We run server halls for telecom carriers, and our technicians walk the aisles to read lamps and temperatures. We want a wheeled inspection robot to take over these rounds, built by us for our own halls.

1. Volume: 50 a year.
2. It carries a zoom and a thermal camera, each up to 1 kg and 55 x 65 x 115 mm, with two M4 threads 40 mm apart in the base. Both look the same way, from floor to ceiling, and follow a rack through any number of turns.
3. The cameras rise at least 600 mm, to 1,500 mm or more above the floor, in 30 s. Lowered, with level cameras, the robot is at most 1,150 mm tall, so that people see over it.
4. It passes 600 mm gates, turns round in a 1,000 mm aisle, and moves sideways to a rack.
5. Floors have 600 mm tiles with edges up to 5 mm. A tile may be missing. Mass: 90 kg at most.
6. It patrols at 0.5 m/s for 8 hours, then charges within 4 hours on our docks. Their two sprung fingers stand 116 and 184 mm above the floor and reach out 80 mm, with an infrared beacon midway.
7. The picture is still 2 s after a stop.
8. It stops within 150 mm from patrol speed and has an emergency stop. An arm caught under the descending cameras feels 200 N at most. One person can push a dead robot aside.
9. Indoors, 0 to 45 °C.
10. A technician reaches the electronics with hand tools in ten minutes.
11. Cost: €15,000 each in parts and labour, and €20,000 for all tooling.

Our workshop mills, turns, welds, folds sheet and assembles electronics. Regular suppliers offer castings, mouldings, printed parts, extrusions, forming, springs, gears, circuit boards and coating.

---

**Moving sideways in a narrow aisle**

The aisle decides the base. Two driven wheels with castors can turn on the spot but can't close up to a rack sideways. Four steered wheels can, with eight motors. Four mecanum wheels do it with four, so I take those, 203 mm across, on a 384 mm wheelbase and a 380 mm track.

Each wheel has 17 rollers at 45°. A 51 mm tread covers 22.4° of the rim and the pitch is 21.2°, so one roller always touches. The rollers are TPU on aluminium sleeves. They run between two 4 mm stainless plates with bent tabs, which laser and press brake make without a casting tool. In a full stop the skin of 3 mm fingers would just reach yield, and 4 mm leaves (3/4)² = 56 % of that stress.

At the 90 kg limit a wheel carries 221 N. To climb a 5 mm edge it needs 221 N x 31.5 mm = 7 N m. The gearmotor gives 8 N m rated and 24 peak. Four wheels push with 4 x 8 / 0.1015 = 315 N, and braking 81 kg at 2.5 m/s² takes 203 N. Two straight gearmotors of about 185 mm won't go between arms 220 mm apart. With right-angle gearboxes the motors stand upright, and each takes 93 mm of the width. Each axle runs in two 6004 bearings in a milled aluminium arm, so the gearbox takes no bending.

Mecanum wheels steer only while all four touch. A rigid frame would lift one at a tile edge. A rocking axle would keep them down, but the machine would then stand on a triangle whose edge lies 85 mm from the middle instead of 190, under a tall mast. So each wheel gets its own arm and coil spring. Polyurethane buffers allow 5.5 mm at the spring, which is 5.5 x 122 / 77 = 8.7 mm at the wheel each way.

Springs alone would leave the mast rocking. I estimate 1.3 Hz, and four small hydraulic dampers should bring 0.6 of critical damping. The motion then decays at 0.6 x 2π x 1.3 = 4.9 per second, and 2 % is left after 0.8 s.

**A mast that folds below 1,150 mm**

From the mast's seat to the top of level cameras takes 272 mm. A single 600 mm stage with 200 mm of overlap, on a foot at 168 mm, gives 168 + 800 + 272 = 1,240 mm. That is too tall. Two stages of 350 mm give 700 mm of lift, and a lowered height of 1,038 mm.

Three square 6063 extrusions of 130, 115 and 100 mm slide in each other on acetal pads and strips. Profile rails would guide better, but add steel, cost and open slots. Extrusions vary, so the guides sit on picked shims, and on two faces of each tube on wave springs with 0.3 mm of give.

A two-stage telescopic screw lifts 12 mm a turn. At 200 rpm that is 40 mm/s, and I run it at 38. The motor's 3.4 N m gives 3.4 x 2π / 0.012 x 0.3 = 530 N, rated at 500. The moving parts weigh some 160 N, plus the guides' drag. A brake holds them.

The upper nut only pushes. If an arm stops the head, the nut runs on down two pins for 114 mm, and the arm bears the upper stage's own 110 N and about 35 N of drag.

**Looking all round**

Stacked cameras would add a pod's 108 mm and use up nearly all the height left. I put one pod at each end of a hollow cross shaft instead. With 1 kg cameras the pods weigh about 4.3 kg, at most 33 mm off the axis: 1.4 N m. A NEMA 17 stepper, a 2:1 belt and a 50:1 worm give 3 N m, if 0.1 N m is left at speed and 30 % gets through. The single-start worm locks itself, so the head needs no brakes. Pan uses the same drive round a fixed hollow spindle, with a slip ring inside. A cable loop would be cheaper, but it would have to unwind.

**Frame, power and skin**

A folded steel tub, 2 mm thick, and a 3 mm bridge are welded into the frame. The bridge spans the battery and carries the mast and the arms' inner pivots. Above lies an aluminium deck, which saves weight and cools the drivers. I estimate 135 W on patrol. Eight hours take 1,080 Wh, 86 % of a 25.2 V, 50 Ah pack. Recharging at 15 A takes 43 / 15 = 2.9 hours. Two nickel-plated copper plates in a recess are to meet the dock's fingers.

The tooling limit settles the skin. Injection moulds for a 700 mm shell won't fit €20,000, and sheet metal would shut in the radio aerials. Shell and tower are vacuum formed in ABS, with draft and routed openings. The lidar hood and headlamp housings are printed in nylon. Brackets, plates and blocks come from laser, brake, mill and lathe, with a drilling jig at most.

Lidar, sonars and a depth camera slow the robot to 0.1 m/s near obstacles. Four laser sensors watch for a missing tile, with two spots 100 mm ahead of the front axle and two 112 mm behind the rear one. The stop button, bumper and floor sensors open a latching safety relay. A key switch releases the wheel brakes from a store of its own.

Two spring cords, one for power and CAN and one for Ethernet, rise inside telescoping PVC tubes in the mast, where nothing can snag them. The wheel motors' cables pass the deck through grommets.

**Putting it together and opening it**

The frame comes first, then arms, gearmotors, springs and dampers. The mast is built aside and bolted to the bridge. The deck, with the electronics on it, comes down over it and is braced to it. Battery and wheels follow, then tower, shell and head. For service the mast goes down, eight screws come out and the shell lifts about 380 mm over the tower, with its leads unplugged on the way.

**Check**

- Cameras: met. Each pod is 102 x 103 x 188 mm inside, so they fit, and they tilt 92° up and down, and pan is endless.
- Lift: met by calculation. 700 mm, eyes at 1,684 mm. Down takes 600 / 38 + 100 / 10 = 26 s, as the last 100 mm run slowly. Raised, it can be pushed over: missed, until the stabilisers below are worked out.
- Lowered height: met, 1,038 mm. Tilted cameras can reach 1,106.
- Gate and aisle: met without the stabilisers. 460 mm wide, or up to about 490 with the head turned askew, and a turning circle of about 860 mm. Folded, the stabilisers must fit into the (1,000 - 860) / 2 = 70 mm left on each side: to be checked.
- Tile edges: met at patrol speed by calculation, with 8.7 mm of wheel travel. Backwards and near obstacles the robot creeps with its push held to 130 N, and two wheels at an edge need 2 x 199 x 31.5 / 96.5 = 130: missed, as nothing is left for drag. Whether it can cross askew, one wheel at a time, has to be tried. Sideways: missed. The steel tabs that hold the rollers reach 99.3 mm from the axle, which leaves 101.5 - 99.3 = 2.2 mm above the floor, so the edge strikes them. Even on the rollers, only 21 mm across, one wheel alone would need 199 x 8.9 / 5.5 = 322 N, over twice that push. Only a much larger wheel would cure it, so I ask the buyer: may the robot read the rack from its own side of such an edge? Missing tile: to be tested.
- Mass: about 81 kg estimated without the stabilisers, or 81 + 0.66 + 0.70 = 82.4 kg with 1 kg cameras, which leaves them 90 - 82.4 = 7.6 kg, to be weighed with them.
- Patrol and charging: 8 hours by calculation while the pack holds 86 % of its capacity, to be tested; the age at which to change it has to be worked out. Charging takes 2.9 hours at a steady 15 A, to be tested; the taper and the robot's own draw have to be added before 4 hours are shown. Racks (1,000 - 460) / 2 = 270 mm off are within the 400 mm at which it creeps: 0.5 m/s is missed there, until that zone covers only the path ahead.
- Dock: reach met. The plates lie 55 mm inside the shell's rear, within the fingers' 80. Contact: missed, as the fingers land on the blackened steel terminal screws, which must move aside.
- Still picture: 0.8 s estimated, to be tested.
- Stopping: 50 mm of braking and 25 of reaction, to be tested. Emergency stop: fitted.
- Caught arm: about 145 N, or 160 with 1 kg cameras, for limbs up to 118 mm thick, to be tested. Thicker ones: missed, until a switch stops the lift.
- Pushing a dead robot: provided for with the mast down, to be tested. For a raised one, a way to lower the mast and fold the stabilisers by hand has to be worked out.
- 45 °C: two fans, to be tested.
- Access in ten minutes: to be tested.
- Cost: not costed. Parts, labour and tooling have to be quoted for 50 a year before release. Formed covers, printed small parts, folded sheet and stock drives serve it.

I accept some weak spots, but not those that can hurt someone. Raised, the robot tips at a push of about 81 x 9.81 x 0.19 / 1.66 = 91 N on the head. A person leaning on it can push harder, so stabilisers must swing out all round before the mast rises. Beside a rack they can't, so it may rise only in mid-aisle. Their reach has to be worked out, and takes room there: feet 0.5 m from the middle would fill the aisle and hold 81 x 9.81 x 0.5 / 1.66 = 240 N. The nut's free run protects only limbs up to 118 mm thick, so a switch must stop the lift once the nut leaves its floor. Its place in the moving top tube, and a way for its lead down the spring cord, have to be worked out. The stress in the wheel plates' fingers is only calculated, so I want a full stop tested early, and their fatigue worked out, as every turn loads them. The bumper lies behind the shell's nose and guards only against low things, at a creep. The hood hides a few degrees at each end of the lidar's 270°. The shell can't come right off until the head does, and changing the battery means jacking the robot up, and two fixed stands must then hold it so high that pack and tray, 105 mm with plug and screws, pass under the hanging wheels. Their height, and a jack that gets under the tub's 50 mm, have to be worked out.

The stabilisers, the switch and the stands aren't in the model that follows. Its release waits for the first two, for the dock's screws, the creep zone, the way to lower a dead robot's mast and the open sums above, for the trial at tile edges and for the buyer's answer; the stands can come later.

design.py (build123d, millimetres) builds the pieces and their assembly, and ends with product, the parts list, where each made piece names the folder of its shop programs. Its other words: bodies: what moves as one, the first standing still; joins: how the copies of a body hold; joints: a tree, each at 0 in the pose drawn; stops: copies that meet at the end of a range; loops: pins that close a linkage; couples: gears, screws, belts and cables; rolls: how it runs on the floor; springs: their two ends; cables: drawn only; order: each copy with the way it comes from, and how far; show: about six seconds of the product at work; along: threaded on before the wire is fixed; yearly: how many are made in a year; spec: the ratings, loads, sizes and flows of such a product; drives: what moves each axis; tools: tool points with their payload; tolerances: datums, sizes and fits that matter, by piece. Part 1 of 5:

FILE: design.py
"""Data centre inspection robot: mecanum base, three-tube lifting column, pan-tilt head with two camera pods.

The front (bumper) points to -x."""

from math import atan, atan2, ceil, cos, degrees, hypot, pi, radians, sin, sqrt, tan

from build123d import *


# Wheels
WHEEL_R = 101.5
AXLE_X, WHEEL_Y = 192, 190
ROLLERS, ROLLER_CIRCLE_R, ROLLER_SLANT = 17, 91, 45
TREAD_L, TREAD_END_R = 51, 8.8
TAB_GAP, PLATE_GAP, WHEEL_PLATE_T = 54, 52, 4
ROLLER_AXLE_D, ROLLER_BUSH_L, ROLLER_BUSH_FLANGE, ROLLER_FLOAT = 5, 6, 0.5, 0.6
SLEEVE_D, SLEEVE_BORE, SLEEVE_L = 10, 6, TAB_GAP - 2 * ROLLER_BUSH_FLANGE - ROLLER_FLOAT
HUB_D, HUB_FLANGE, HUB_WAIST, HUB_PILOT, HUB_KEYWAY = 102, 9, 54, 56, 12.8
DISC_D, DISC_T, DISC_SCREWS_D = 132, 3, 88
WHEEL_DOWEL_R, WHEEL_DOWEL_D, WHEEL_DOWEL_SLOT, PILOT_PLAY = DISC_SCREWS_D / 2, 6, 8, 0.05
CAP_D, CAP_T, CAP_SCREWS_D = 56, 3, 40
AXLE_D, AXLE_DRIVE_D, AXLE_COLLAR_D = 20, 14, 26
HUB_FACE = PLATE_GAP / 2 + WHEEL_PLATE_T + DISC_T

# Suspension
ARM_Y, ARM_T, ARM_HALF, ARM_L = 110, 40, 32, 122
ARM_SPRING_X, BUFFER_D, BUFFER_TIP_D, BUFFER_H, BUFFER_GAP = 45, 16, 13, 12, 5.5
ARM_SWING = degrees(BUFFER_GAP / (ARM_L - ARM_SPRING_X))
GEARBOX_SCREWS_D, GEARBOX_PILOT, GEARBOX_L = 70, 50, 93  # 60 mm servo flange
BUSH_FLANGE, ARM_FLOAT = 1, 0.4  # the float outlasts the welded frame's scatter
PIVOT_D, PIVOT_BUSH_D, PIVOT_HOLE = 14, 16, 8.2
SPRING_L = 2 * BUFFER_H + BUFFER_GAP
SEAT_Z, SEAT_T, SEAT_H, SEAT_SCREW_Z, SEAT_SCREW_X = WHEEL_R + ARM_HALF + SPRING_L, 6, 50, 22, 10
DAMPER_X, DAMPER_L, DAMPER_STROKE = 43, 120, 30  # beyond the axle; from eye to eye, as fitted; the arm uses 24 of the stroke
EYE_D, EYE_BORE, EYE_W, EYE_FLOAT, EYE_COLLAR = 14, 8, 8, 1, 5
EYE_SLEEVE_L, EYE_SLEEVE_BORE = EYE_COLLAR + EYE_W + EYE_FLOAT, 5.2

# Frame
STEEL_T, BRIDGE_T, DECK_T, SKIRT_T = 2, 3, 3, 2
TUB_X, FLOOR_Z, DECK_Z, TUB_FLANGE_Y = (-290, 323), 50, 270, 188
TUB_IN = ARM_Y + ARM_T + BUSH_FLANGE + ARM_FLOAT
TUB_OUT = TUB_IN + STEEL_T
AXLE_WINDOW, AXLE_WINDOW_Z = (68, 85), WHEEL_R + 1  # the heads of the gearbox's screws swing in it
BRIDGE_X, BRIDGE_Y, BRIDGE_Z = 135, ARM_Y - BUSH_FLANGE - ARM_FLOAT, 148
TRAY_X, TRAY_Y, TRAY_Z = 150, 98, 30
RAMP_ANGLE, RAMP_L, RAMP_Y = 30, 34, 93
BATTERY = (288, 180, 86)
CONNECTOR, CONNECTOR_SIZE, CONNECTOR_PLUG, CONNECTOR_FLANGE = (117, 67), (22, 48), (14, 40, 14), 3  # on the battery's top
CONNECTOR_SCREWS = [(0, -30), (0, 30)]
TRAY_SCREWS = [(x, y) for x in (-110, 0, 110) for y in (-118, 118)]
BATTERY_SCREWS = [(x, y) for x in (-120, 120) for y in (-70, 70)]
DECK_SCREWS = [(x, y) for x in (-265, 0, 277) for y in (-180, 180)]
SKIRT_X, SKIRT_Y, SKIRT_LAP = (-310, 335), 218.5, 20
ARCH_Z, FRONT_APRON_Z, REAR_APRON_Z = 232, 205, 222
VEE_TOP_X, VEE_FOOT_X, VEE_Z = 97, 33, 138
SONARS = [(y, 224) for y in (-120, -40, 40, 120)]
REAR_SONARS, SONAR_HOLE = [(-120, 150), (120, 150)], 18.3
# The floor sensors' spots lie 100 ahead of the wheels, 112 behind and 29 outside them, and less than a 600 floor tile apart.
DROP_X, DROP_Z, DROP_TAB, DROP_TAB_BEND, DROP_BARREL, DROP_BACK = (-292, 304), 318, (30, 30), 97, 16, 20
DEPTH_CAMERA, DEPTH_CAMERA_SCREWS, PROBE_HOLE = (80, 22, 14), [(-30, 0), (30, 0)], 12.3
BUMPER_X, BUMPER_T, BUMPER_DEPTH, BUMPER_PINS = -322, 3, 20, [(-103, 128), (103, 128)]
BUMPER_TRAVEL = TUB_X[0] - BUMPER_X - BUMPER_DEPTH
BUMPER_SPRING_L = TUB_X[0] - BUMPER_X - BUMPER_T
BUMPER_SWITCHES, GUIDE_L, GUIDE_SCREWS = [(-55, 156), (55, 156)], 29, 29
DOCK_Z, DOCK_WINDOW, DOCK_T, DOCK_RECESS, CONTACT_Y, CONTACT_T = 150, (64, 144), 22, 12, 34, 4
DOCK_SCREWS = [(x, y) for x in (-40, 40) for y in (-60, 60)]
CONTACT_SCREWS, TERMINAL_WINDOW = [(-24, 0), (24, 0)], 32
MAIN_SWITCH, RELEASE_SWITCH = (84, 195), (-84, 195)

# Shell, tower and what stands on them
SHELL_WALL, SHELL_Y, SHELL_TOP, SHELL_ENDS, SHELL_DRAFT = 3, 222, 455, (-331, 368), 1.2
HEM_Z, HEM_SLOPE = 274, 3.2  # the lower edge: its height amidships, and its rise toward the rear
SHELL_CROWN = [(206, 408, 12), (146, 416, 8), (134, 446, 12), (114, SHELL_TOP, 12)]
SHELL_SHOULDER, SHELL_EDGE = (398, 12), 8
SHELL_SCREWS_X, SHELL_SCREW_RISE = (-277, -132, 152, 297), 9
HEADLAMP_Y, HEADLAMP_UP, HEADLAMP_SIZE = 157, 90, (98, 96)
GRILLE_ROWS, GRILLE_WINGS = (30, 56, 82), [((5, 0), (44, 24)), ((56, 26), (92, 26))]  # three chevrons, each half in two slots
VENT_ROWS, VENT_L, SHELL_NOTCH = range(44, 110, 16), 92, (30, 11)
VENT_Y, FAN_Z, FAN_SCREWS, SPEAKER_Z, SPEAKER_SCREWS = 75, 365, 50, 322, 56
LAMP_ROW_X, LAMP_ROW_Y, PANEL_HOLE = 298, 80, 22.5
LIDAR_X, LIDAR_D, LIDAR_Z, HOOD_R, HOOD_SLOT, HOOD_TOP, HOOD_SCREWS_D = -218, 76, 447, 58, (484, 517), 545, 100
COLUMN_X = 12
TOWER_TOP, TOWER_FOOT_SIZE, TOWER_TOP_SIZE = 762, (110, 101), (90, 84)  # half length, half width
TOWER_WALL, TOWER_CORNER, TOWER_BLEND, TOWER_SEAM = 3, 14, 6, 1.5
TOWER_Z, TOWER_FLANGE, TOWER_SCREWS = 445, (132, 108), (122, 88)  # its flange lies under the shell
TOWER_BRACKET_T, TOWER_BRACKET_SCREWS_Z = 2, (-14, -32)
DISPLAY_Z, DISPLAY_SIZE = 648, (146, 88)

# Column
STAGE = 350
FIXED_W, MIDDLE_W, TOP_W, TUBE_WALL, TUBE_CORNER = 130, 115, 100, 3, 10
FIXED_L, MIDDLE_L, TOP_L = 563, 553, 529
TUBE_GAP = (FIXED_W - MIDDLE_W) / 2 - TUBE_WALL
PAD_SHIM, GUIDE_GIVE = 1, 0.3  # shims are picked for each pair of tubes, and sprung guides follow what varies along them
WAVE_SPRING_D, WAVE_SPRING_L = 14, 2  # 15 N each, as fitted
FOOT_T, FOOT_BOLTS, NUT_PLATE_T, TOP_PLATE_W, TOP_PLATE_T, COLLAR_T, COLLAR_GAP = 20, 150, 6, 112, 10, 6, 0.5
FOOT_Z = BRIDGE_Z + FOOT_T
FIXED_COLLAR_T = TOWER_TOP - FOOT_Z - FIXED_L
MIDDLE_Z = FOOT_Z + 7 + STAGE  # underside of the middle stage, raised
TOP_Z = MIDDLE_Z + 46 + STAGE  # underside of the top stage, raised
BASE_Z = TOP_Z + NUT_PLATE_T + TOP_L + TOP_PLATE_T
SCREW_X, COIL_X, COIL_R, LEAD = -18, 25, 12, 6
CORD_TUBES = {"Inner": (32, 400), "Middle": (35, 495), "Outer": (38, 450)}  # across, long
CORD_TUBE_WALL, CORD_TUBE_FUNNEL, CORD_TUBE_SEAT, GLUE_GAP, CORD_GRIP_D = 1, 0.8, 8, 0.3, 20
NUT_SCREWS_Y, RETAINER_SCREWS_D = 26, 39
NUT_PIN_D, NUT_PIN_L, NUT_PIN_THREAD, NUT_PIN_HOLE = 8, 120, (6, 11), 8.5
LIFT_BELT_SPAN, LIFT_PULLEY_D, LIFT_PULLEY_Z, LIFT_MOTOR_SEAT = 90, 37.1, 123, 8
LIFT_MOTOR_X = SCREW_X - LIFT_BELT_SPAN
PAD_D, PAD_PEG, PAD_FIT, PAD_SPIGOT, PAD_RECESS, PAD_X, PAD_Z = 28, 9, 0.08, 10, 18, 22, 18
PAD_BARB_D, PAD_BARB_L, PAD_PROUD, PAD_BORE, PAD_SLIT, PAD_RAMP = 9.7, 2, 0.5, 6.5, 2, (2.5, 1.2)
STRIP, STRIP_T, STRIP_LIP, STRIP_RECESS = (64, 28), 6.5, 2, 2.2
STRIP_SPRINGS = [(x, -STRIP[1] / 2) for x in (-20, 20)]
BRACE_T, BRACE_RIB, BRACE_SCREWS_Z, BRACE_FOOT = 3, 4, (42, 62), [(-16, 24), (16, 24)]

# Head
BASE_W, BASE_H, BASE_BEVEL, BASE_CORNER, BASE_FLOOR = 176, 60, 16, 20, 14
SEAT_SCREWS_D, SEAT_HOLE, SEAT_DOWEL = 80, 25, (0, 39)
HEAD_Z = BASE_Z + BASE_H + 2
HEAD_X, HEAD_Y, HEAD_SHOULDER, HEAD_CROWN_R, HEAD_PLATE_T, COVER_T = 86, 60, 106, 36, 10, 1.5
CHEEK_X, TILT_Z, TILT_UP = HEAD_X - HEAD_PLATE_T, 134, 15
CHEEK_SCREWS_Y, COVER_SCREWS_X = (-42, 0, 42), (-55, 55)
CHEEK_DOWELS_Y, DOWEL_D, DOWEL_L, DOWEL_SLIP = (-51, 51), 4, 12, 0.03
DOWEL_DEPTH = DOWEL_L / 2 + 1
TILT_STOP, STOP_R, STOP_GROOVE_W, STOP_GROOVE_DEPTH = 92, 21, 5, 3
BACK_SCREWS = [(x, z) for x in (15, 55) for z in (42, 74)]
SWITCH_T = 14
SWITCH_Y = SWITCH_T / 2 + COVER_T - HEAD_Y
SWITCH_SCREWS, SERVICE_HOLE = [(-1, SWITCH_Y), (65, SWITCH_Y)], 12
SHAFT_D, SHAFT_BORE, SHAFT_FLAT = 20, 13, 9.5
CUP_SCREWS_D, SPINDLE_SCREWS_D, CUP_SPACER_L = 49, 46, 21
SLIP_RING_D, SLIP_RING_L, ROTOR_D, ROTOR_L = 12.5, 26, 5.5, 6
DRIVER_T, DRIVER_HOLE, DRIVER_SCREWS = 1.5, 8, [(39, 0), (48, 0)]
MODULE, PRESSURE_ANGLE, WHEEL_TEETH, WORM_PITCH_D, WORM_L, BACKLASH = 1, 20, 50, 14, 16, 0.03
WORM_LEAD, WORM_CENTRES = pi * MODULE, (MODULE * WHEEL_TEETH + WORM_PITCH_D) / 2
WHEEL_FACE, WHEEL_L = 8, 23
WORM_H, BRACKET_T, BRACKET_X, HEAD_BELT_SPAN = 18, 4, (-21, 27), 45.7
BRACKET_SCREWS_X, BRACKET_SCREWS_Y, BRACKET_HOLE = (-12, 18), 9.5, 5
STEPPER_SCREWS, WORM_PULLEY_D, STEPPER_PULLEY_D = 31, 19.9, 9.7  # NEMA 17; GT2, 32 and 16 teeth
VANE_L, SENSOR_SCREWS = 15, [(-36, -6), (-36, 6)]
HEAD_BOARD, HEAD_BOARD_Z, CONTROLLER_BOARD, BOARD_T, BOARD_MARGIN, STANDOFF = (100, 66), 51, (100, 120), 1.6, 5, 6
BOARD_CORNER, BOARD_HOLE = 3, 3.2
POD_X, POD_RISE, POD_W, POD_H, POD_BEVEL, POD_Y, POD_WALL = 108, 22, 107, 108, 17, (-119, 69), 2.5
POD_SCREWS = [(8, -46), (8, 46), (99, -32), (99, 32)]
POD_HUB_D, POD_HUB_L, LID_T, BEZEL_T, WINDOW_D = 52, 20, 3, 6, 58
POD_HUB_SCREWS = [(y, z) for y in (-18, 18) for z in (-7, 7)]
SLED_T, SLED_Z, CAMERA_SCREWS_Y = 5, -39, (-20, 20)

# Electrics on the deck: size over the ears, the holes across each ear, sockets on top, and where each copy stands (x, y, turn)
RELAY_SOCKETS = ("drivers", "left bumper", "right bumper", "lidar", "reset", "front left drop", "rear left drop",
                 "run", "computer", "front right drop", "stop", "contactor", "supply", "rear right drop")
FUSE_SOCKETS = ("contactor", "battery", "to 12 V", "to 24 V", "brake supply", "relay", "board", "from 24 V")
UNITS = {
    "Computer": ((190, 145, 55), [-55, 55], 8, [(-207, 0, 90)]),
    "Servo driver": ((110, 66, 32), [0], 7, [(-112, -140, 0), (-112, 140, 0), (134, -140, 0), (134, 140, 0), (11, 140, 0)]),
    "Converter": ((110, 66, 32), [0], 3, [(11, -140, 0)]),
    "Rail converter": ((120, 38, 36), [0], 2, [(206, 194, 0)]),
    "Router": ((100, 66, 26), [0], 2, [(255, 140, 0)]),
    "Safety relay": ((110, 66, 23), [0], len(RELAY_SOCKETS), [(255, -140, 0)]),
    "Contactor": ((76, 46, 56), [0], 4, [(240, -52, 90)]),
    "Fuse block": ((96, 50, 36), [0], len(FUSE_SOCKETS), [(240, 52, 90)]),
    "Brake supply": ((110, 44, 36), [0], 3, [(292, 0, 90)]),
}
EAR, EAR_T = 11, 2
CONTROLLER_X = 150
CONTROLLER_PLUGS = {  # keyed plugs on the boards: x, y, turn
    "sonar 1": (-32, -52, 0), "sonar 2": (-19, -52, 0), "column": (-3, -52, 0), "CAN": (12, -52, 0), "run": (24, -52, 0), "left fan": (34, -52, 0),
    "sonar 4": (-32, 52, 0), "sonar 3": (-19, 52, 0), "lamp": (-6, 52, 0), "supply": (20, 51, 0), "right fan": (34, 52, 0),
    "left headlamp": (-42, -34, 90), "climate": (-42, -21, 90), "lower limit": (-42, -7, 90), "upper limit": (-42, 7, 90), "speaker": (-42, 21, 90), "right headlamp": (-42, 34, 90),
    "sonar 5": (44, -34, 90), "dock": (44, -21, 90), "sonar 6": (44, 21, 90),
}
HEAD_PLUGS = {"tilt home": (-32, 26, 0), "column": (-14, 26, 0), "tilt motor": (12, 26, 0), "pan motor": (32, 26, 0), "cameras": (-32, -26, 0), "pan home": (0, -26, 0)}
STAND_Y, STAND_W, STAND_T, STAND_SCREWS_D = 112, 70, 2, 56
STAND_FEET = [(LIDAR_X + x, y) for x in (-22, 22) for y in (-STAND_Y - 17, STAND_Y + 17)]
TIE_MOUNTS = [(x, y) for x in (-178, 10) for y in (-138.5, 138.5)]
GROMMETS, GROMMET_HOLE = [(-96, -78), (-96, 78), (118, -84), (118, 84), (296, MAIN_SWITCH[0]), (296, RELEASE_SWITCH[0])], 30

# Metric screws
PITCH = {3: 0.5, 4: 0.7, 5: 0.8, 6: 1, 8: 1.25}
CLEAR = {3: 3.4, 4: 4.5, 5: 5.5, 6: 6.6, 8: 9}
TAP_DRILL = {3: 2.5, 4: 3.3, 5: 4.2, 6: 5, 8: 6.8}
PRESS = 0.01  # the bearing seats in the cheeks and worm brackets are so much under their rings
CLINCH = {4: (5.4, 7.9, 2), 5: (6.4, 8.7, 2)}  # shank, body, height

UP, DOWN, FRONT, REAR, LEFT, RIGHT = (0, 0, 1), (0, 0, -1), (-1, 0, 0), (1, 0, 0), (0, -1, 0), (0, 1, 0)
CUT, BOTH = Mode.SUBTRACT, (-1, 1)
HEM = Pos(0, 0, HEM_Z) * Rot(0, -HEM_SLOPE, 0)  # the shell is built on the plane of its lower edge


# ---------------------------------------------------------------- places and features


def at(origin, z=UP, x=None):
    """A place at origin whose z points along z."""
    return Plane(origin, x or (REAR if abs(Vector(z).X) < 0.9 else RIGHT), z).location


def spots(points, z=0, way=UP):
    return [at((x, y, z), way) for x, y in points]


def circle(d, count, start=0):
    return [(d / 2 * cos(radians(start + 360 * k / count)), d / 2 * sin(radians(start + 360 * k / count))) for k in range(count)]


def corners(x, y=None):
    return [(a * x, b * (y or x)) for a in BOTH for b in BOTH]


def trace(points, inset=0, closed=True):
    """Edges through points (x, y), with corners (x, y, radius) rounded, moved to the left by inset."""
    nodes, turns = [Vector(*p[:2]) for p in points], []
    for k, node in enumerate(nodes):
        a, b = (node - nodes[k - 1]).normalized(), (nodes[(k + 1) % len(nodes)] - node).normalized()
        if not closed:
            a, b = (b if k == 0 else a), (a if k == len(nodes) - 1 else b)
        half = atan2(a.cross(b).Z, a.dot(b)) / 2
        corner = node + Vector(UP).cross(a + b).normalized() * (inset / cos(half))
        r = points[k][2] - inset * (1 if half > 0 else -1) if len(points[k]) > 2 else 0
        back = r * tan(abs(half))
        turns.append((corner - a * back, corner + (b - a).normalized() * (r / cos(half) - r) if r else None, corner + b * back))
    edges = []
    for k, (start, middle, end) in enumerate(turns):
        if (k or closed) and (start - turns[k - 1][2]).length > 1e-6:
            edges.append(Edge.make_line(turns[k - 1][2], start))
        if middle is not None:
            edges.append(Edge.make_three_point_arc(start, middle, end))
    return edges


def outline(points, inset=0):
    face = Face(Wire(trace(points, inset)))
    return face if face.normal_at().Z > 0 else -face


def box_corners(w, h, r):
    return [(a * w / 2, b * h / 2, r) for a, b in ((1, -1), (1, 1), (-1, 1), (-1, -1))]


def disc(d):
    return Face(Wire.make_circle(d / 2))


def slot(a, b, w):
    a, b = Vector(*a), Vector(*b)
    along = (b - a).normalized() * (w / 2)
    across = Vector(UP).cross(along)
    return outline([(p.X, p.Y, w / 2) for p in (a - along - across, b + along - across, b + along + across, a - along + across)])


def strip(line, t):
    """The section of a bent sheet along its middle line."""
    a, b = trace(line, t / 2, False), trace(line, -t / 2, False)
    face = Face(Wire([*a, Edge.make_line(a[-1] @ 1, b[-1] @ 1), *b[::-1], Edge.make_line(b[0] @ 0, a[0] @ 0)]))
    return face if face.normal_at().Z > 0 else -face


def mirrored(half):
    """A symmetric outline from its right half."""
    return [*half, *[(-p[0], *p[1:]) for p in half[::-1] if p[0]]]


def block(xs, ys, zs, mode=Mode.ADD):
    add(Solid.make_box(xs[1] - xs[0], ys[1] - ys[0], zs[1] - zs[0], Plane((xs[0], ys[0], zs[0]))), mode=mode)


def rod(d, z0, z1, on=(Location(),), mode=Mode.ADD):
    add([place * Solid.make_cylinder(d / 2, z1 - z0, Plane((0, 0, z0))) for place in on], mode=mode)


def turned(profile, on=(Location(),), mode=Mode.ADD):
    """Revolves a profile of (diameter, z) or (diameter, z, corner radius) about z."""
    section = Plane.XZ * outline([(p[0] / 2, *p[1:]) for p in profile])
    add([place * Solid.revolve(section, 360, Axis.Z) for place in on], mode=mode)


def hexagon(flats, z0, z1, mode=Mode.ADD):
    add(Solid.extrude(Pos(0, 0, z0) * outline(circle(flats / cos(pi / 6), 6)), (0, 0, z1 - z0)), mode=mode)


def drill(places, d, depth):
    rod(d, -depth, 0, places, CUT)


def tap(places, d, depth):
    """Blind tapped holes: the drill goes three pitches past the thread."""
    end = depth + 3 * PITCH[d]
    turned([(0, 0), (0, -end), (TAP_DRILL[d], -end), (TAP_DRILL[d], -depth), (d, -depth), (d, 0)], places, CUT)


def countersink(places, d, depth):
    turned([(0, 0), (0, -depth), (CLEAR[d], -depth), (CLEAR[d], (CLEAR[d] - 2.25 * d) / 2), (2.25 * d, 0)], places, CUT)


def bent_leg(a, b, t, angle, leg):
    """A flange bent down from the edge a to b of a sheet that lies left of it, from z = 0 to t. leg: its outline from the bend on, x from b to a."""
    along = Vector(*a) - Vector(*b)
    bend = Solid.revolve(Plane.XZ * outline([(0, 0), (along.length, 0), (along.length, t), (0, t)]), angle, Axis((0, 0, -t), FRONT))
    return at((*b, 0), UP, along) * bend.fuse(Pos(0, 0, -t) * Rot(-angle, 0, 0) * Pos(0, 0, t) * Solid.extrude(outline(leg), (0, 0, t)))


def skirt_lean(z):
    """How far the shell's sides and the fenders have leaned in at a height."""
    return (z - DECK_Z - DECK_T) * tan(radians(SHELL_DRAFT))


def hem_z(x):
    return HEM_Z + x * tan(radians(HEM_SLOPE))


# ---------------------------------------------------------------- wheels


def make_wheel_plate(hand):
    """Stainless side plate; each finger's tab is bent 45 degrees, square to its roller. Its bore centres it, and a dowel in its slot sets its tabs opposite the other plate's."""
    t, slant = WHEEL_PLATE_T, radians(ROLLER_SLANT)
    corner = (TAB_GAP / 2 - PLATE_GAP / 2 * cos(slant)) / sin(slant)
    setback = t * tan(slant / 2)
    bend, root, tip, nose_r, relief = corner - setback, 77, 97, 5.5, 4
    reach = (TAB_GAP / 2 * sin(slant) - corner) / cos(slant) - setback
    finger = [(83.5, -0.5, 2), (tip, 2.5, 1), (tip, bend), (root, bend), (root, bend - relief, relief), (root - 2 * relief, bend - relief, relief), (root - 2 * relief, bend)]
    tab = [(0, 0), (tip - root, 0), (tip - root - 0.5, reach + nose_r, 5), (ROLLER_CIRCLE_R - root - nose_r + 1, reach + nose_r, 4)]
    turn = lambda p, k: (*tuple(Vector(*p[:2]).rotate(Axis.Z, 360 * k / ROLLERS))[:2], *p[2:])
    with BuildPart() as plate:
        with BuildSketch():
            add(outline([turn(p, k) for k in range(ROLLERS) for p in finger]))
            Circle(HUB_PILOT / 2, mode=CUT)
            with Locations((WHEEL_DOWEL_R, 0)):
                SlotOverall(WHEEL_DOWEL_SLOT, WHEEL_DOWEL_D + DOWEL_SLIP, mode=CUT)
            with Locations(*circle(DISC_SCREWS_D, 8, 22.5)):
                Circle(CLEAR[5] / 2, mode=CUT)
        extrude(amount=t)
        lug = bent_leg((tip, bend), (root, bend), t, ROLLER_SLANT, tab) - Pos(0, 0, -PLATE_GAP / 2) * roller_place(0, 1) * Solid.make_cylinder(2.6, TAB_GAP)
        with PolarLocations(0, ROLLERS):
            add(lug)
        if hand < 0:
            mirror(about=Plane.XZ, mode=Mode.REPLACE)
    return plate.part


def roller_place(k, hand):
    return Rot(0, 0, 360 * k / ROLLERS) * Pos(ROLLER_CIRCLE_R, 0, 0) * Rot(-hand * ROLLER_SLANT, 0, 0)


SLEEVE_GROOVES, SLEEVE_GROOVE_W, SLEEVE_GROOVE_D = (-15, 15), 4, 8  # they key the tread


def make_roller_sleeve():
    with BuildPart() as sleeve:
        rod(SLEEVE_D, -SLEEVE_L / 2, SLEEVE_L / 2)
        for z in SLEEVE_GROOVES:
            a, b = z - SLEEVE_GROOVE_W / 2, z + SLEEVE_GROOVE_W / 2
            turned([(SLEEVE_GROOVE_D, a), (SLEEVE_D, a), (SLEEVE_D, b), (SLEEVE_GROOVE_D, b)], mode=CUT)
        rod(SLEEVE_BORE, -SLEEVE_L / 2, SLEEVE_L / 2, mode=CUT)
    return sleeve.part


def make_roller_tread():
    """A barrel whose crown follows the wheel's rim."""
    with BuildPart() as tread:
        with BuildSketch(Plane.XZ):
            with BuildLine():
                ThreePointArc((TREAD_END_R, -TREAD_L / 2), (WHEEL_R - ROLLER_CIRCLE_R, 0), (TREAD_END_R, TREAD_L / 2))
                bore = [(d / 2, z + way * SLEEVE_GROOVE_W / 2) for z in SLEEVE_GROOVES for d, way in ((SLEEVE_D, -1), (SLEEVE_GROOVE_D, -1), (SLEEVE_GROOVE_D, 1), (SLEEVE_D, 1))]
                Polyline((TREAD_END_R, -TREAD_L / 2), (SLEEVE_D / 2, -TREAD_L / 2), *bore, (SLEEVE_D / 2, TREAD_L / 2), (TREAD_END_R, TREAD_L / 2))
            make_face()
        revolve(axis=Axis.Z)
    return tread.part


def make_wheel_hub():
    """Waisted; the side plates and the disc sit on its pilots."""
    seat, inner, pilot = PLATE_GAP / 2, -PLATE_GAP / 2 - WHEEL_PLATE_T, HUB_PILOT - PILOT_PLAY
    with BuildPart() as hub:
        turned([(AXLE_D + 1, inner), (pilot - 1, inner), (pilot, inner + 0.5), (pilot, -seat), (HUB_D, -seat), (HUB_D, HUB_FLANGE - seat),
                (HUB_WAIST, HUB_FLANGE - seat), (HUB_WAIST, seat - HUB_FLANGE), (HUB_D, seat - HUB_FLANGE), (HUB_D, seat), (pilot, seat),
                (pilot, HUB_FACE - 0.5), (pilot - 1, HUB_FACE), (AXLE_D + 1, HUB_FACE), (AXLE_D, HUB_FACE - 0.5), (AXLE_D, inner + 0.5)])
        block((0, HUB_KEYWAY), (-3, 3), (inner, HUB_FACE), CUT)  # DIN 6885 keyway, 6 wide
        drill(spots(circle(DISC_SCREWS_D, 8, 22.5), seat), 5, HUB_FLANGE)
        drill(spots(circle(DISC_SCREWS_D, 4, 22.5), -seat, DOWN), 5, HUB_FLANGE)
        drill(spots([(-WHEEL_DOWEL_R, 0)], seat), WHEEL_DOWEL_D, PLATE_GAP)  # reamed through both flanges, in line
        tap(spots(circle(CAP_SCREWS_D, 6, 30), HUB_FACE), 4, 9)
    return hub.part


DISC_GROOVE_D, DISC_GROOVE_W, DISC_GROOVE_DEPTH = 116, 4, 1


def make_wheel_disc():
    with BuildPart() as cover:
        a, b, floor = DISC_GROOVE_D - DISC_GROOVE_W, DISC_GROOVE_D + DISC_GROOVE_W, DISC_T - DISC_GROOVE_DEPTH
        turned([(HUB_PILOT + 0.2, 0), (DISC_D, 0), (DISC_D, DISC_T), (b, DISC_T), (b, floor), (a, floor), (a, DISC_T), (HUB_PILOT + 0.2, DISC_T)])
        drill(spots(circle(DISC_SCREWS_D, 8, 22.5), DISC_T), CLEAR[5], DISC_T)
    return cover.part


def make_hub_cap():
    """Screwed to the hub and to the axle's end, it holds the wheel on."""
    with BuildPart() as cap:
        turned([(CLEAR[6], 0), (CAP_D, 0), (CAP_D, CAP_T - 1), (CAP_D - 2, CAP_T), (CLEAR[6], CAP_T)])
        drill(spots(circle(CAP_SCREWS_D, 6, 30), CAP_T), CLEAR[4], CAP_T)
    return cap.part


# ---------------------------------------------------------------- suspension and drives
# The arm's z runs outward along the axle from the gearbox's face.

BEARING_Z = (3.2, 25)  # two 6004, 20 x 42 x 12
AXLE_HUB_Z = WHEEL_Y - ARM_Y - PLATE_GAP / 2 - WHEEL_PLATE_T
AXLE_END = WHEEL_Y - ARM_Y + HUB_FACE - 0.3
AXLE_KEYS = [(5, 20, -15, AXLE_DRIVE_D / 2 - 3), (6, 45, 81, AXLE_D / 2 - 3.5)]  # DIN 6885 A: width, length, middle, floor of the seat
AXLE_SEAT, AXLE_STEP, AXLE_TIP, CLIP_GROOVE = BEARING_Z[1] + 12, -1, -29, (19, 1.3)
ARM_LUG_T = TUB_IN - ARM_Y - EYE_SLEEVE_L - EYE_COLLAR


def make_swing_arm():
    """The lug on its nose takes the damper's lower eye."""
    half = [(-DAMPER_X - 9, 7, 8), (2 - ARM_HALF, ARM_HALF, 7), (62, ARM_HALF, 20), (ARM_L + 14, 12, 11)]
    with BuildPart() as arm:
        with BuildSketch():
            add(outline([(x, side * y, r) for side in BOTH for x, y, r in half[::-side]]))
            add(outline([(46, -16, 8), (102, -9, 8), (102, 9, 8), (46, 16, 8)]), mode=CUT)
        extrude(amount=ARM_T)
        block((-2 * DAMPER_X, -ARM_HALF), (-ARM_HALF, ARM_HALF), (ARM_LUG_T, ARM_T), CUT)
        tap(spots([(-DAMPER_X, 0)], ARM_LUG_T), 5, 13)
        turned([(0, 0), (GEARBOX_PILOT + 0.05, 0), (GEARBOX_PILOT + 0.05, 3.1), (42, 3.1), (42, AXLE_SEAT), (36, AXLE_SEAT), (36, ARM_T), (0, ARM_T)], mode=CUT)
        drill(spots(circle(GEARBOX_SCREWS_D, 4, 45), ARM_T), CLEAR[5], ARM_T)
        drill(spots([(ARM_L, 0)], ARM_T), PIVOT_BUSH_D, ARM_T)
        tap([at((ARM_SPRING_X, side * ARM_HALF, ARM_T / 2), (0, side, 0)) for side in BOTH], 6, 9)
    return arm.part


def make_axle():
    d, (groove_d, groove_w) = AXLE_D, CLIP_GROOVE
    with BuildPart() as axle:
        turned([(0, AXLE_TIP), (AXLE_DRIVE_D - 1, AXLE_TIP), (AXLE_DRIVE_D - 0.02, AXLE_TIP + 0.5), (AXLE_DRIVE_D - 0.02, AXLE_STEP), (d - 1, AXLE_STEP), (d, AXLE_STEP + 0.5),
                (d, BEARING_Z[0] - groove_w), (groove_d, BEARING_Z[0] - groove_w), (groove_d, BEARING_Z[0]), (d, BEARING_Z[0]), (d, AXLE_SEAT), (AXLE_COLLAR_D, AXLE_SEAT),
                (AXLE_COLLAR_D, AXLE_HUB_Z), (d - 0.03, AXLE_HUB_Z), (d - 0.03, AXLE_END - 0.5), (d - 1, AXLE_END), (0, AXLE_END)])
        for width, length, z, floor in AXLE_KEYS:
            with BuildSketch(Plane((-floor, 0, z), UP, FRONT)):
                SlotOverall(length, width)
            extrude(amount=width, mode=CUT)
        tap(spots([(0, 0)], AXLE_END), 6, 14)
    return axle.part


def make_spacer(outer, inner, length):
    with BuildPart() as spacer:
        turned([(inner, 0), (outer, 0), (outer, length), (inner, length)])
    return spacer.part


def make_axle_spacer():
    return make_spacer(41.8, 36, BEARING_Z[1] - BEARING_Z[0] - 12)


def make_pivot_sleeve():
    """A through bolt clamps it between the bridge and the tub's side, and the arm swings on it."""
    d, length = PIVOT_D - 0.03, TUB_IN - BRIDGE_Y
    with BuildPart() as sleeve:
        turned([(PIVOT_HOLE, 0), (d - 0.6, 0), (d, 0.3), (d, length - 0.3), (d - 0.6, length), (PIVOT_HOLE, length)])
    return sleeve.part


def make_damper_sleeve():
    """A screw clamps it to the arm or the tub, and a damper's eye swings on it."""
    d, bore = EYE_BORE - 0.03, EYE_SLEEVE_BORE
    with BuildPart() as sleeve:
        turned([(bore, 0), (EYE_D, 0), (EYE_D, EYE_COLLAR), (d, EYE_COLLAR), (d, EYE_SLEEVE_L - 0.3), (d - 0.6, EYE_SLEEVE_L), (bore, EYE_SLEEVE_L)])
    return sleeve.part


def make_cup_spacer():
    return make_spacer(31.8, 27, CUP_SPACER_L)


def make_spindle_spacer():
    """It takes the lock nut's force from one inner ring to the other, past the balls."""
    return make_spacer(23.5, SHAFT_D + 0.1, CUP_SPACER_L)


def make_spring_seat():
    """An angle on the tub's side; y runs from the wall inward."""
    t = SEAT_T
    with BuildPart() as seat:
        with BuildSketch(Plane.YZ):
            add(strip([(t / 2, SEAT_H), (t / 2, t / 2, 1.5 * t), (38, t / 2)], t))
        extrude(amount=SEAT_SCREW_X + 10, both=True)
        drill([at((side * SEAT_SCREW_X, t, SEAT_SCREW_Z), RIGHT) for side in BOTH], 6, t)
        drill(spots([(0, TUB_IN - ARM_Y - ARM_T / 2)], t), 6, t)
    return seat.part


SUSPENSION_SPRING, BUMPER_SPRING = (3.2, 24, 3.5, 36), (1, 13.5, 7, 38)  # wire, outer diameter, active coils, free length


def make_suspension_spring():
    """The room that the coil takes, as fitted."""
    return make_spacer(SUSPENSION_SPRING[1], SUSPENSION_SPRING[1] - 2 * SUSPENSION_SPRING[0], SPRING_L)


def make_bumper_spring():
    """The room that the coil takes, as fitted."""
    return make_spacer(BUMPER_SPRING[1], BUMPER_SPRING[1] - 2 * BUMPER_SPRING[0], BUMPER_SPRING_L)


# ---------------------------------------------------------------- frame

PIVOT_X = AXLE_X - ARM_L


def make_tub():
    t, y = STEEL_T, TUB_IN + STEEL_T / 2
    with BuildPart() as tub:
        with BuildSketch(Plane.YZ.offset(TUB_X[0])):
            add(strip(mirrored([(TUB_FLANGE_Y, DECK_Z - t / 2), (y, DECK_Z - t / 2, 1.5 * t), (y, FLOOR_Z + t / 2, 1.5 * t)]), t))
        extrude(amount=TUB_X[1] - TUB_X[0])
        with BuildSketch(Plane.XY.offset(FLOOR_Z)):  # the battery rises through the floor
            RectangleRounded(2 * TRAY_X - 4, 2 * TRAY_Y, 5)
            with Locations(*TRAY_SCREWS):
                Circle(CLINCH[5][0] / 2)
        extrude(amount=t, mode=CUT)
        with BuildSketch(Plane.XZ):  # behind the wheels
            with Locations(*[(end * AXLE_X, AXLE_WINDOW_Z) for end in BOTH]):
                RectangleRounded(*AXLE_WINDOW, 6)
            with Locations(*[(end * PIVOT_X, WHEEL_R) for end in BOTH]):
                Circle(PIVOT_HOLE / 2)
            with Locations(*[(end * (AXLE_X - ARM_SPRING_X) + side * SEAT_SCREW_X, SEAT_Z + SEAT_SCREW_Z) for end in BOTH for side in BOTH]):
                Circle(CLEAR[6] / 2)
            for z, d in ((WHEEL_R, 12), (WHEEL_R + DAMPER_L, CLINCH[5][0])):  # the way to the damper's lower screw, and the nut of its upper one
                with Locations(*[(end * (AXLE_X + DAMPER_X), z) for end in BOTH]):
                    Circle(d / 2)
        extrude(amount=TUB_OUT, both=True, mode=CUT)
        drill(spots(DECK_SCREWS, DECK_Z), CLINCH[5][0], t)
    return tub.part


def wall_outline():
    return outline(mirrored([(TUB_IN, FLOOR_Z + STEEL_T, STEEL_T), (TUB_IN, DECK_Z - 2 * STEEL_T)]))


def guide_screws():
    return [(y, z + side * GUIDE_SCREWS / 2) for y, z in BUMPER_PINS for side in BOTH]


def depth_camera_place():
    return Pos(0, BUMPER_PINS[0][1], STEEL_T)


def make_front_wall():
    with BuildPart() as wall:
        with BuildSketch():
            add(wall_outline())
            with Locations(*[(y, SONARS[0][1] + 6) for y in (-80, 80)]):  # the sonars' leads pass here
                RectangleRounded(112, 44, 8, mode=CUT)
        extrude(amount=STEEL_T)
        drill(spots(BUMPER_PINS, STEEL_T), 10.8, STEEL_T)
        drill(spots(guide_screws(), STEEL_T), CLINCH[4][0], STEEL_T)
        drill([*spots(BUMPER_SWITCHES, STEEL_T), depth_camera_place()], PROBE_HOLE, STEEL_T)
        drill([depth_camera_place() * place for place in spots(DEPTH_CAMERA_SCREWS)], CLEAR[4], STEEL_T)
    return wall.part


def make_rear_wall():
    with BuildPart() as wall:
        with BuildSketch():
            add(wall_outline())
            with Locations((0, DOCK_Z)):
                RectangleRounded(*DOCK_WINDOW, 6, mode=CUT)
        extrude(amount=STEEL_T)
        drill(spots([(x, DOCK_Z + y) for x, y in DOCK_SCREWS], STEEL_T), CLEAR[4], STEEL_T)
        drill(spots([MAIN_SWITCH, RELEASE_SWITCH], STEEL_T), PANEL_HOLE, STEEL_T)
        drill(spots(REAR_SONARS, STEEL_T), SONAR_HOLE, STEEL_T)
    return wall.part


def make_bridge():
    """It spans the battery, carries the column and holds the arms' pivots."""
    t = BRIDGE_T
    with BuildPart() as bridge:
        with BuildSketch(Plane.YZ):
            add(strip(mirrored([(BRIDGE_Y - t / 2, FLOOR_Z + STEEL_T), (BRIDGE_Y - t / 2, BRIDGE_Z - t / 2, 1.5 * t)]), t))
        extrude(amount=BRIDGE_X, both=True)
        with BuildSketch(Plane.XY.offset(BRIDGE_Z)):
            add(outline([(COLUMN_X + x, y, 6) for x, y in ((LIFT_MOTOR_X - 32, -36), (55, -36), (55, 36), (LIFT_MOTOR_X - 32, 36))]))
            with Locations(CONNECTOR):
                RectangleRounded(CONNECTOR_SIZE[0] + 1, CONNECTOR_SIZE[1] + 1, 3)
        extrude(amount=-t, mode=CUT)
        drill([Pos(*CONNECTOR, 0) * place for place in spots(CONNECTOR_SCREWS, BRIDGE_Z)], 4, t)
        drill(spots([(COLUMN_X + x, y) for x, y in corners(FOOT_BOLTS / 2)], BRIDGE_Z), CLEAR[8], t)
        drill([at((end * PIVOT_X, BRIDGE_Y, WHEEL_R), RIGHT) for end in BOTH], PIVOT_HOLE, 2 * BRIDGE_Y)
    return bridge.part


def make_battery_tray():
    """A ramp at each end rises to the tub's floor, which backs it: the robot rides up on what would else strike the pack."""
    t, y = STEEL_T, TRAY_Y + STEEL_T / 2
    with BuildPart() as tray:
        with BuildSketch(Plane.YZ):
            add(strip(mirrored([(TRAY_Y + 30, FLOOR_Z - t / 2), (y, FLOOR_Z - t / 2, 1.5 * t), (y, TRAY_Z + t / 2, 1.5 * t)]), t))
        extrude(amount=TRAY_X, both=True)
        for end in BOTH:
            add(at((0, 0, TRAY_Z + t), DOWN) * bent_leg((end * TRAY_X, -end * RAMP_Y), (end * TRAY_X, end * RAMP_Y), t, RAMP_ANGLE, [(0, 0), (2 * RAMP_Y, 0), (2 * RAMP_Y, RAMP_L, 4), (0, RAMP_L, 4)]))
        drill(spots(TRAY_SCREWS, FLOOR_Z), 6, t)
        drill(spots(BATTERY_SCREWS, TRAY_Z + t), CLEAR[5], t)
    return tray.part


def board_holes(size):
    return corners(size[0] / 2 - BOARD_MARGIN, size[1] / 2 - BOARD_MARGIN)


def unit_places(name):
    return [Pos(x, y, DECK_Z + DECK_T) * Rot(0, 0, turn) for x, y, turn in UNITS[name][3]]


def unit_holes(name):
    return [(side * (UNITS[name][0][0] - EAR + 1) / 2, y) for side in BOTH for y in UNITS[name][1]]


def unit_screws():
    return [place * Pos(x, y, 0) for name in UNITS for place in unit_places(name) for x, y in unit_holes(name)]


def brace_places(z=DECK_Z + DECK_T):
    """On the fixed tube's two ribs, with y outward."""
    return [Pos(COLUMN_X, 0, z) * Rot(0, 0, turn) * Pos(0, FIXED_W / 2 + BRACE_RIB, 0) for turn in (0, 180)]


def make_deck():
    """It carries the electrics and cools the drivers."""
    y, tube, top = SKIRT_Y - SKIRT_T, FIXED_W / 2 + 2, DECK_Z + DECK_T
    with BuildPart() as deck:
        with BuildSketch(Plane.XY.offset(DECK_Z)):
            add(outline([(SKIRT_X[0] + SKIRT_T, -y), (SKIRT_X[1] - SKIRT_T, -y), (SKIRT_X[1] - SKIRT_T, y), (SKIRT_X[0] + SKIRT_T, y)]))
            half = [(tube + 12, 16, 3), (tube, 16, 3), (tube, tube + BRACE_RIB, 6), (-tube, tube + BRACE_RIB, 6), (-tube, 36, 3), (LIFT_MOTOR_X - 33, 36, 3)]
            add(outline([(COLUMN_X + x, side * w, r) for side in BOTH for x, w, r in half[::side]]), mode=CUT)
            with Locations(*[(x, side * y) for x in SHELL_SCREWS_X[:2] for side in BOTH]):
                RectangleRounded(20, 20, 4, mode=CUT)
            with Locations(*[(x, side * y) for x in DROP_X for side in BOTH]):  # the floor sensors look down through these
                RectangleRounded(18, 44, 4, mode=CUT)
        extrude(amount=DECK_T)
        drill(spots(GROMMETS, top), GROMMET_HOLE, DECK_T)
        drill(spots(DECK_SCREWS, top), 6, DECK_T)
        drill([*unit_screws(), *spots(STAND_FEET, top), *[place * Pos(x, y, 0) for place in brace_places() for x, y in BRACE_FOOT]], CLINCH[4][0], DECK_T)
        drill(spots([(CONTROLLER_X + x, y) for x, y in board_holes(CONTROLLER_BOARD)], top), 3, DECK_T)
    return deck.part


def drop_seat(x):
    """The top of a floor sensor's tab on the left fender; it leans so that the beam falls outside the wheels."""
    return Pos(x, DROP_Z, -SKIRT_T) * Rot(-DROP_TAB_BEND, 0, 0) * Pos(0, DROP_TAB[1] / 2 + 1, 2 * SKIRT_T)


def make_fender(side):
    """Side skirt with two arches; their edges are bevelled inward. Its y is the height above the floor."""
    (front, rear), t, bevel, relief = SKIRT_X, SKIRT_T, 50, 6
    edge = [(front + 22, ARCH_Z), (-VEE_TOP_X, ARCH_Z), (-VEE_FOOT_X, VEE_Z), (VEE_FOOT_X, VEE_Z), (VEE_TOP_X, ARCH_Z), (rear - 30, ARCH_Z)]
    lips = [(20, 5, 9), (36, 18, -16), (36, -16, -16), (36, -16, 18), (20, 9, 5)]  # width, and the mitre at each end
    tab_w, tab_l = DROP_TAB
    with BuildPart() as fender:
        with BuildSketch():
            add(outline([(front, FRONT_APRON_Z), (front + 14, FRONT_APRON_Z, 2), *edge, (rear - 28, REAR_APRON_Z, 2), (rear, REAR_APRON_Z), (rear, hem_z(rear) + SKIRT_LAP), (front, hem_z(front) + SKIRT_LAP)]))
            for x in DROP_X:  # under the shell, two ears with a tab each hold the floor sensors
                add(outline([(x - tab_w / 2, hem_z(x)), (x + tab_w / 2, hem_z(x)), (x + tab_w / 2, DROP_Z), (x - tab_w / 2, DROP_Z)]))
            with Locations(*[(x, hem_z(x) + SHELL_SCREW_RISE) for x in SHELL_SCREWS_X]):
                Circle(CLINCH[4][0] / 2, mode=CUT)
        extrude(amount=t)
        for a, b, (lip, mitre_a, mitre_b) in zip(edge, edge[1:], lips):
            way, w = (Vector(*b) - Vector(*a)).normalized() * relief, (Vector(*b) - Vector(*a)).length - 2 * relief
            add(bent_leg((a[0] + way.X, a[1] + way.Y), (b[0] - way.X, b[1] - way.Y), t, bevel, [(0, 0), (w, 0), (w - mitre_a, lip), (mitre_b, lip)]))
        for x in DROP_X:
            add(bent_leg((x + tab_w / 2, DROP_Z), (x - tab_w / 2, DROP_Z), t, DROP_TAB_BEND, [(0, 0), (tab_w, 0), (tab_w, tab_l + 1, 4), (0, tab_l + 1, 4)]))
            drill([drop_seat(x)], SONAR_HOLE, t)
        if side > 0:
            mirror(about=Plane.XY, mode=Mode.REPLACE)
    return fender.part


def apron_outline(x, bottom, tongue_y, tongue_z):
    top = hem_z(x) + SKIRT_LAP
    return outline(mirrored([*[(SKIRT_Y - SKIRT_T - skirt_lean(z), z) for z in (bottom, top)], (tongue_y, top, 6), (tongue_y, tongue_z, 8)]))


def skirt_place(side):
    """It leans a side's fender and screws in, about the deck's edge."""
    edge = Pos(0, side * SKIRT_Y, DECK_Z + DECK_T)
    return edge * Rot(side * SHELL_DRAFT, 0, 0) * edge.inverse()


def fender_place(side):
    return skirt_place(side) * at((0, side * (SKIRT_Y - SKIRT_T), 0), LEFT, REAR)


def skirt_screws(y):
    return [skirt_place(side) * at((x, side * y, hem_z(x) + SHELL_SCREW_RISE), (0, side, 0)) for side in BOTH for x in SHELL_SCREWS_X]


def make_front_apron():
    """It holds the sonars; its hidden tongue holds the loudspeaker and the climate sensor behind the grille."""
    with BuildPart() as apron:
        with BuildSketch():
            add(apron_outline(SKIRT_X[0], FRONT_APRON_Z, 85, SPEAKER_Z + 40))
        extrude(amount=SKIRT_T)
        drill(spots(SONARS, SKIRT_T), SONAR_HOLE, SKIRT_T)
        drill(spots([(0, SPEAKER_Z)], SKIRT_T), 58, SKIRT_T)
        drill(spots([(x, SPEAKER_Z + z) for x, z in corners(SPEAKER_SCREWS / 2)], SKIRT_T), CLEAR[4], SKIRT_T)
        drill(spots([(62, SPEAKER_Z)], SKIRT_T), PROBE_HOLE, SKIRT_T)
    return apron.part


def make_rear_apron():
    """Its hidden tongue holds the two fans behind the vents."""
    with BuildPart() as apron:
        with BuildSketch():
            add(apron_outline(SKIRT_X[1], REAR_APRON_Z, VENT_Y + 40, FAN_Z + 36))
        extrude(amount=SKIRT_T)
        with BuildSketch(), Locations(*[(side * VENT_Y, FAN_Z) for side in BOTH]):  # finger guards
            for y, length in ((-20, 36), (-10, 52), (0, 56), (10, 52), (20, 36)):
                with Locations((0, y)):
                    SlotOverall(length, 7)
        extrude(amount=SKIRT_T, mode=CUT)
        drill(spots([(side * VENT_Y + x, FAN_Z + z) for side in BOTH for x, z in corners(FAN_SCREWS / 2)], SKIRT_T), CLEAR[4], SKIRT_T)
    return apron.part

def make_bumper():
    """Two bars and two posts, with their edges and ends folded back. Its y is the height above the floor."""
    t, top, bottom, slot, wing, foot = BUMPER_T, 170, 96, (114, 142), 198, 170
    leg, sill = BUMPER_DEPTH - 2 * t, TUB_IN - 3  # the lower fold ends short of the wheels
    with BuildPart() as bumper:
        with BuildSketch():
            add(outline(mirrored([(foot, bottom), (foot, slot[0]), (116, slot[0], 4), (116, slot[1], 4), (wing, slot[1]), (wing, top)])))
            with Locations((0, sum(slot) / 2)):
                RectangleRounded(180, slot[1] - slot[0], 4, mode=CUT)
        extrude(amount=t)
        for a, b in (((wing - 3, top), (3 - wing, top)), ((-sill, bottom), (sill, bottom))):
            w = abs(a[0] - b[0])
            add(bent_leg(a, b, t, 90, [(0, 0), (w, 0), (w, leg, 3), (0, leg, 3)]))
        for y, low, high, length in ((wing, slot[1], top - 3, 21), (foot, bottom, slot[0], 11)):
            for a, b in (((y, low), (y, high)), ((-y, high), (-y, low))):
                add(bent_leg(a, b, t, 55, [(0, 0), (high - low, 0), (high - low, length, 3), (0, length, 3)]))
        drill(spots(BUMPER_PINS, t), CLEAR[5], t)
    return bumper.part


BUMPER_PIN_L = BUMPER_SPRING_L + STEEL_T + GUIDE_L


def make_bumper_pin():
    """Hardened and ground shafting, 10 h6, for a ball bush."""
    with BuildPart() as pin:
        turned([(0, 0), (9, 0), (10, 0.5), (10, BUMPER_PIN_L - 0.5), (9, BUMPER_PIN_L), (0, BUMPER_PIN_L)])
        tap([*spots([(0, 0)], 0, DOWN), *spots([(0, 0)], BUMPER_PIN_L)], 5, 12)
    return pin.part


def contact_screws():
    return [(x, side * CONTACT_Y + y) for side in BOTH for x, y in CONTACT_SCREWS]


def make_dock_block():
    """The insulating recess for the charging contacts, with a window behind each for its terminal."""
    with BuildPart() as dock:
        with BuildSketch():
            RectangleRounded(DOCK_WINDOW[0] + 32, DOCK_WINDOW[1] + 20, 6)
        extrude(amount=-DOCK_T)
        with BuildSketch():
            RectangleRounded(*DOCK_WINDOW, 6)
        extrude(amount=-DOCK_RECESS, mode=CUT)
        drill(spots([(0, side * CONTACT_Y) for side in BOTH]), TERMINAL_WINDOW, DOCK_T)
        drill(spots([(0, 0)]), PROBE_HOLE, DOCK_T)
        drill(spots(contact_screws()), 4, DOCK_T)
        tap(spots(DOCK_SCREWS), 4, 12)
    return dock.part


def make_charging_contact():
    with BuildPart() as contact:
        with BuildSketch():
            RectangleRounded(DOCK_WINDOW[0] - 0.6, 48, 3)
        extrude(amount=CONTACT_T)
        countersink(spots([(0, 0)], CONTACT_T), 5, CONTACT_T)
        countersink(spots(CONTACT_SCREWS, CONTACT_T), 4, CONTACT_T)
    return contact.part


def make_lidar_stand():
    """It straddles the computer and holds the lidar on the frame, free of the shell."""
    t, h = STAND_T, LIDAR_Z - DECK_Z - DECK_T
    with BuildPart() as stand:
        with BuildSketch(Plane.YZ):
            add(strip(mirrored([(STAND_Y + 27, t / 2), (STAND_Y, t / 2, 1.5 * t), (STAND_Y, h - t / 2, 1.5 * t)]), t))
        extrude(amount=STAND_W / 2, both=True)
        drill(spots([(x - LIDAR_X, y) for x, y in STAND_FEET], t), CLEAR[4], t)
        drill(spots(circle(STAND_SCREWS_D, 4, 45), h), CLEAR[4], t)
        drill(spots([(0, 0)], h), 26, t)
    return stand.part


# ---------------------------------------------------------------- covers


def shell_body(inset):
    """The shell's solid form, smaller by inset, on the plane of its lower edge. Its draft is."""
    (front, rear), lean, high = SHELL_ENDS, tan(radians(SHELL_DRAFT)), 260
    crown = outline(mirrored([*[(SHELL_Y - skirt_lean(z), z, *r) for z, *r in ((230,), SHELL_SHOULDER)], *SHELL_CROWN]), inset)
    run = Solid.extrude(Plane.YZ.offset(-420) * crown, (840, 0, 0)).transform_shape(Matrix(HEM.inverse().wrapped.Transformation()))
    ends = outline([(front - 4 * inset * lean, -4 * inset), (rear + 4 * inset * lean, -4 * inset), (rear - high * lean, high), (front + high * lean, high)], inset)
    body = (run & Solid.extrude(Plane.XZ.offset(-300) * ends, (0, -600, 0))).solid()
    return body.fillet(SHELL_EDGE - inset, [e for e in body.edges() if e.center().Z > 1 and e.bounding_box().size.X < 10])


def on_shell(x, y):
    return HEM.inverse() * Pos(x, y, SHELL_TOP)


def shell_openings():
    """What is routed out from above, from the front and from the rear, as faces outside the shell."""
    top = lambda x, y: Pos(*tuple(on_shell(x, y).position)[:2], 250)
    tower = outline(box_corners(2 * TOWER_FOOT_SIZE[0], 2 * TOWER_FOOT_SIZE[1], TOWER_CORNER), -TOWER_SEAM)
    above = [top(COLUMN_X, 0) * tower, top(LIDAR_X, 0) * disc(LIDAR_D + 6), *[top(LAMP_ROW_X, y) * disc(PANEL_HOLE + 0.5) for y in (-LAMP_ROW_Y, 0, LAMP_ROW_Y)]]
    lamps = [Pos(side * HEADLAMP_Y, HEADLAMP_UP) * outline(box_corners(HEADLAMP_SIZE[0] - 7.2, HEADLAMP_SIZE[1] - 7.2, 4)) for side in BOTH]
    grille = [slot((side * a[0], rise + a[1]), (side * b[0], rise + b[1]), 6) for rise in GRILLE_ROWS for side in BOTH for a, b in GRILLE_WINGS]
    vents = [slot((side * (VENT_Y - VENT_L / 2), rise), (side * (VENT_Y + VENT_L / 2), rise), 7) for rise in VENT_ROWS for side in BOTH]
    return above, [Plane.YZ.offset(SHELL_ENDS[0]) * f for f in lamps + grille], [Plane.YZ.offset(SHELL_ENDS[1]) * f for f in vents]


def make_shell():
    """Vacuum formed in a hollow tool, which sets its outside. The wall is drawn at its mean."""
    rear = SHELL_ENDS[1]
    with BuildPart() as shell:
        add(shell_body(0))
        add(shell_body(SHELL_WALL), mode=CUT)
        for faces, inward in zip(shell_openings(), ((0, 0, -150), (12, 0, 0), (-12, 0, 0))):
            add([Solid.extrude(face, inward) for face in faces], mode=CUT)
        block((rear - SHELL_NOTCH[0], rear + 1), (-SHELL_Y - 1, SHELL_Y + 1), (-1, SHELL_NOTCH[1]), CUT)
        drill([on_shell(LIDAR_X + x, y) for x, y in circle(HOOD_SCREWS_D, 3)], 5, SHELL_WALL)
        drill([HEM.inverse() * place for place in skirt_screws(SHELL_Y + 1)], 5.5, SHELL_WALL + 2)
    return shell.part
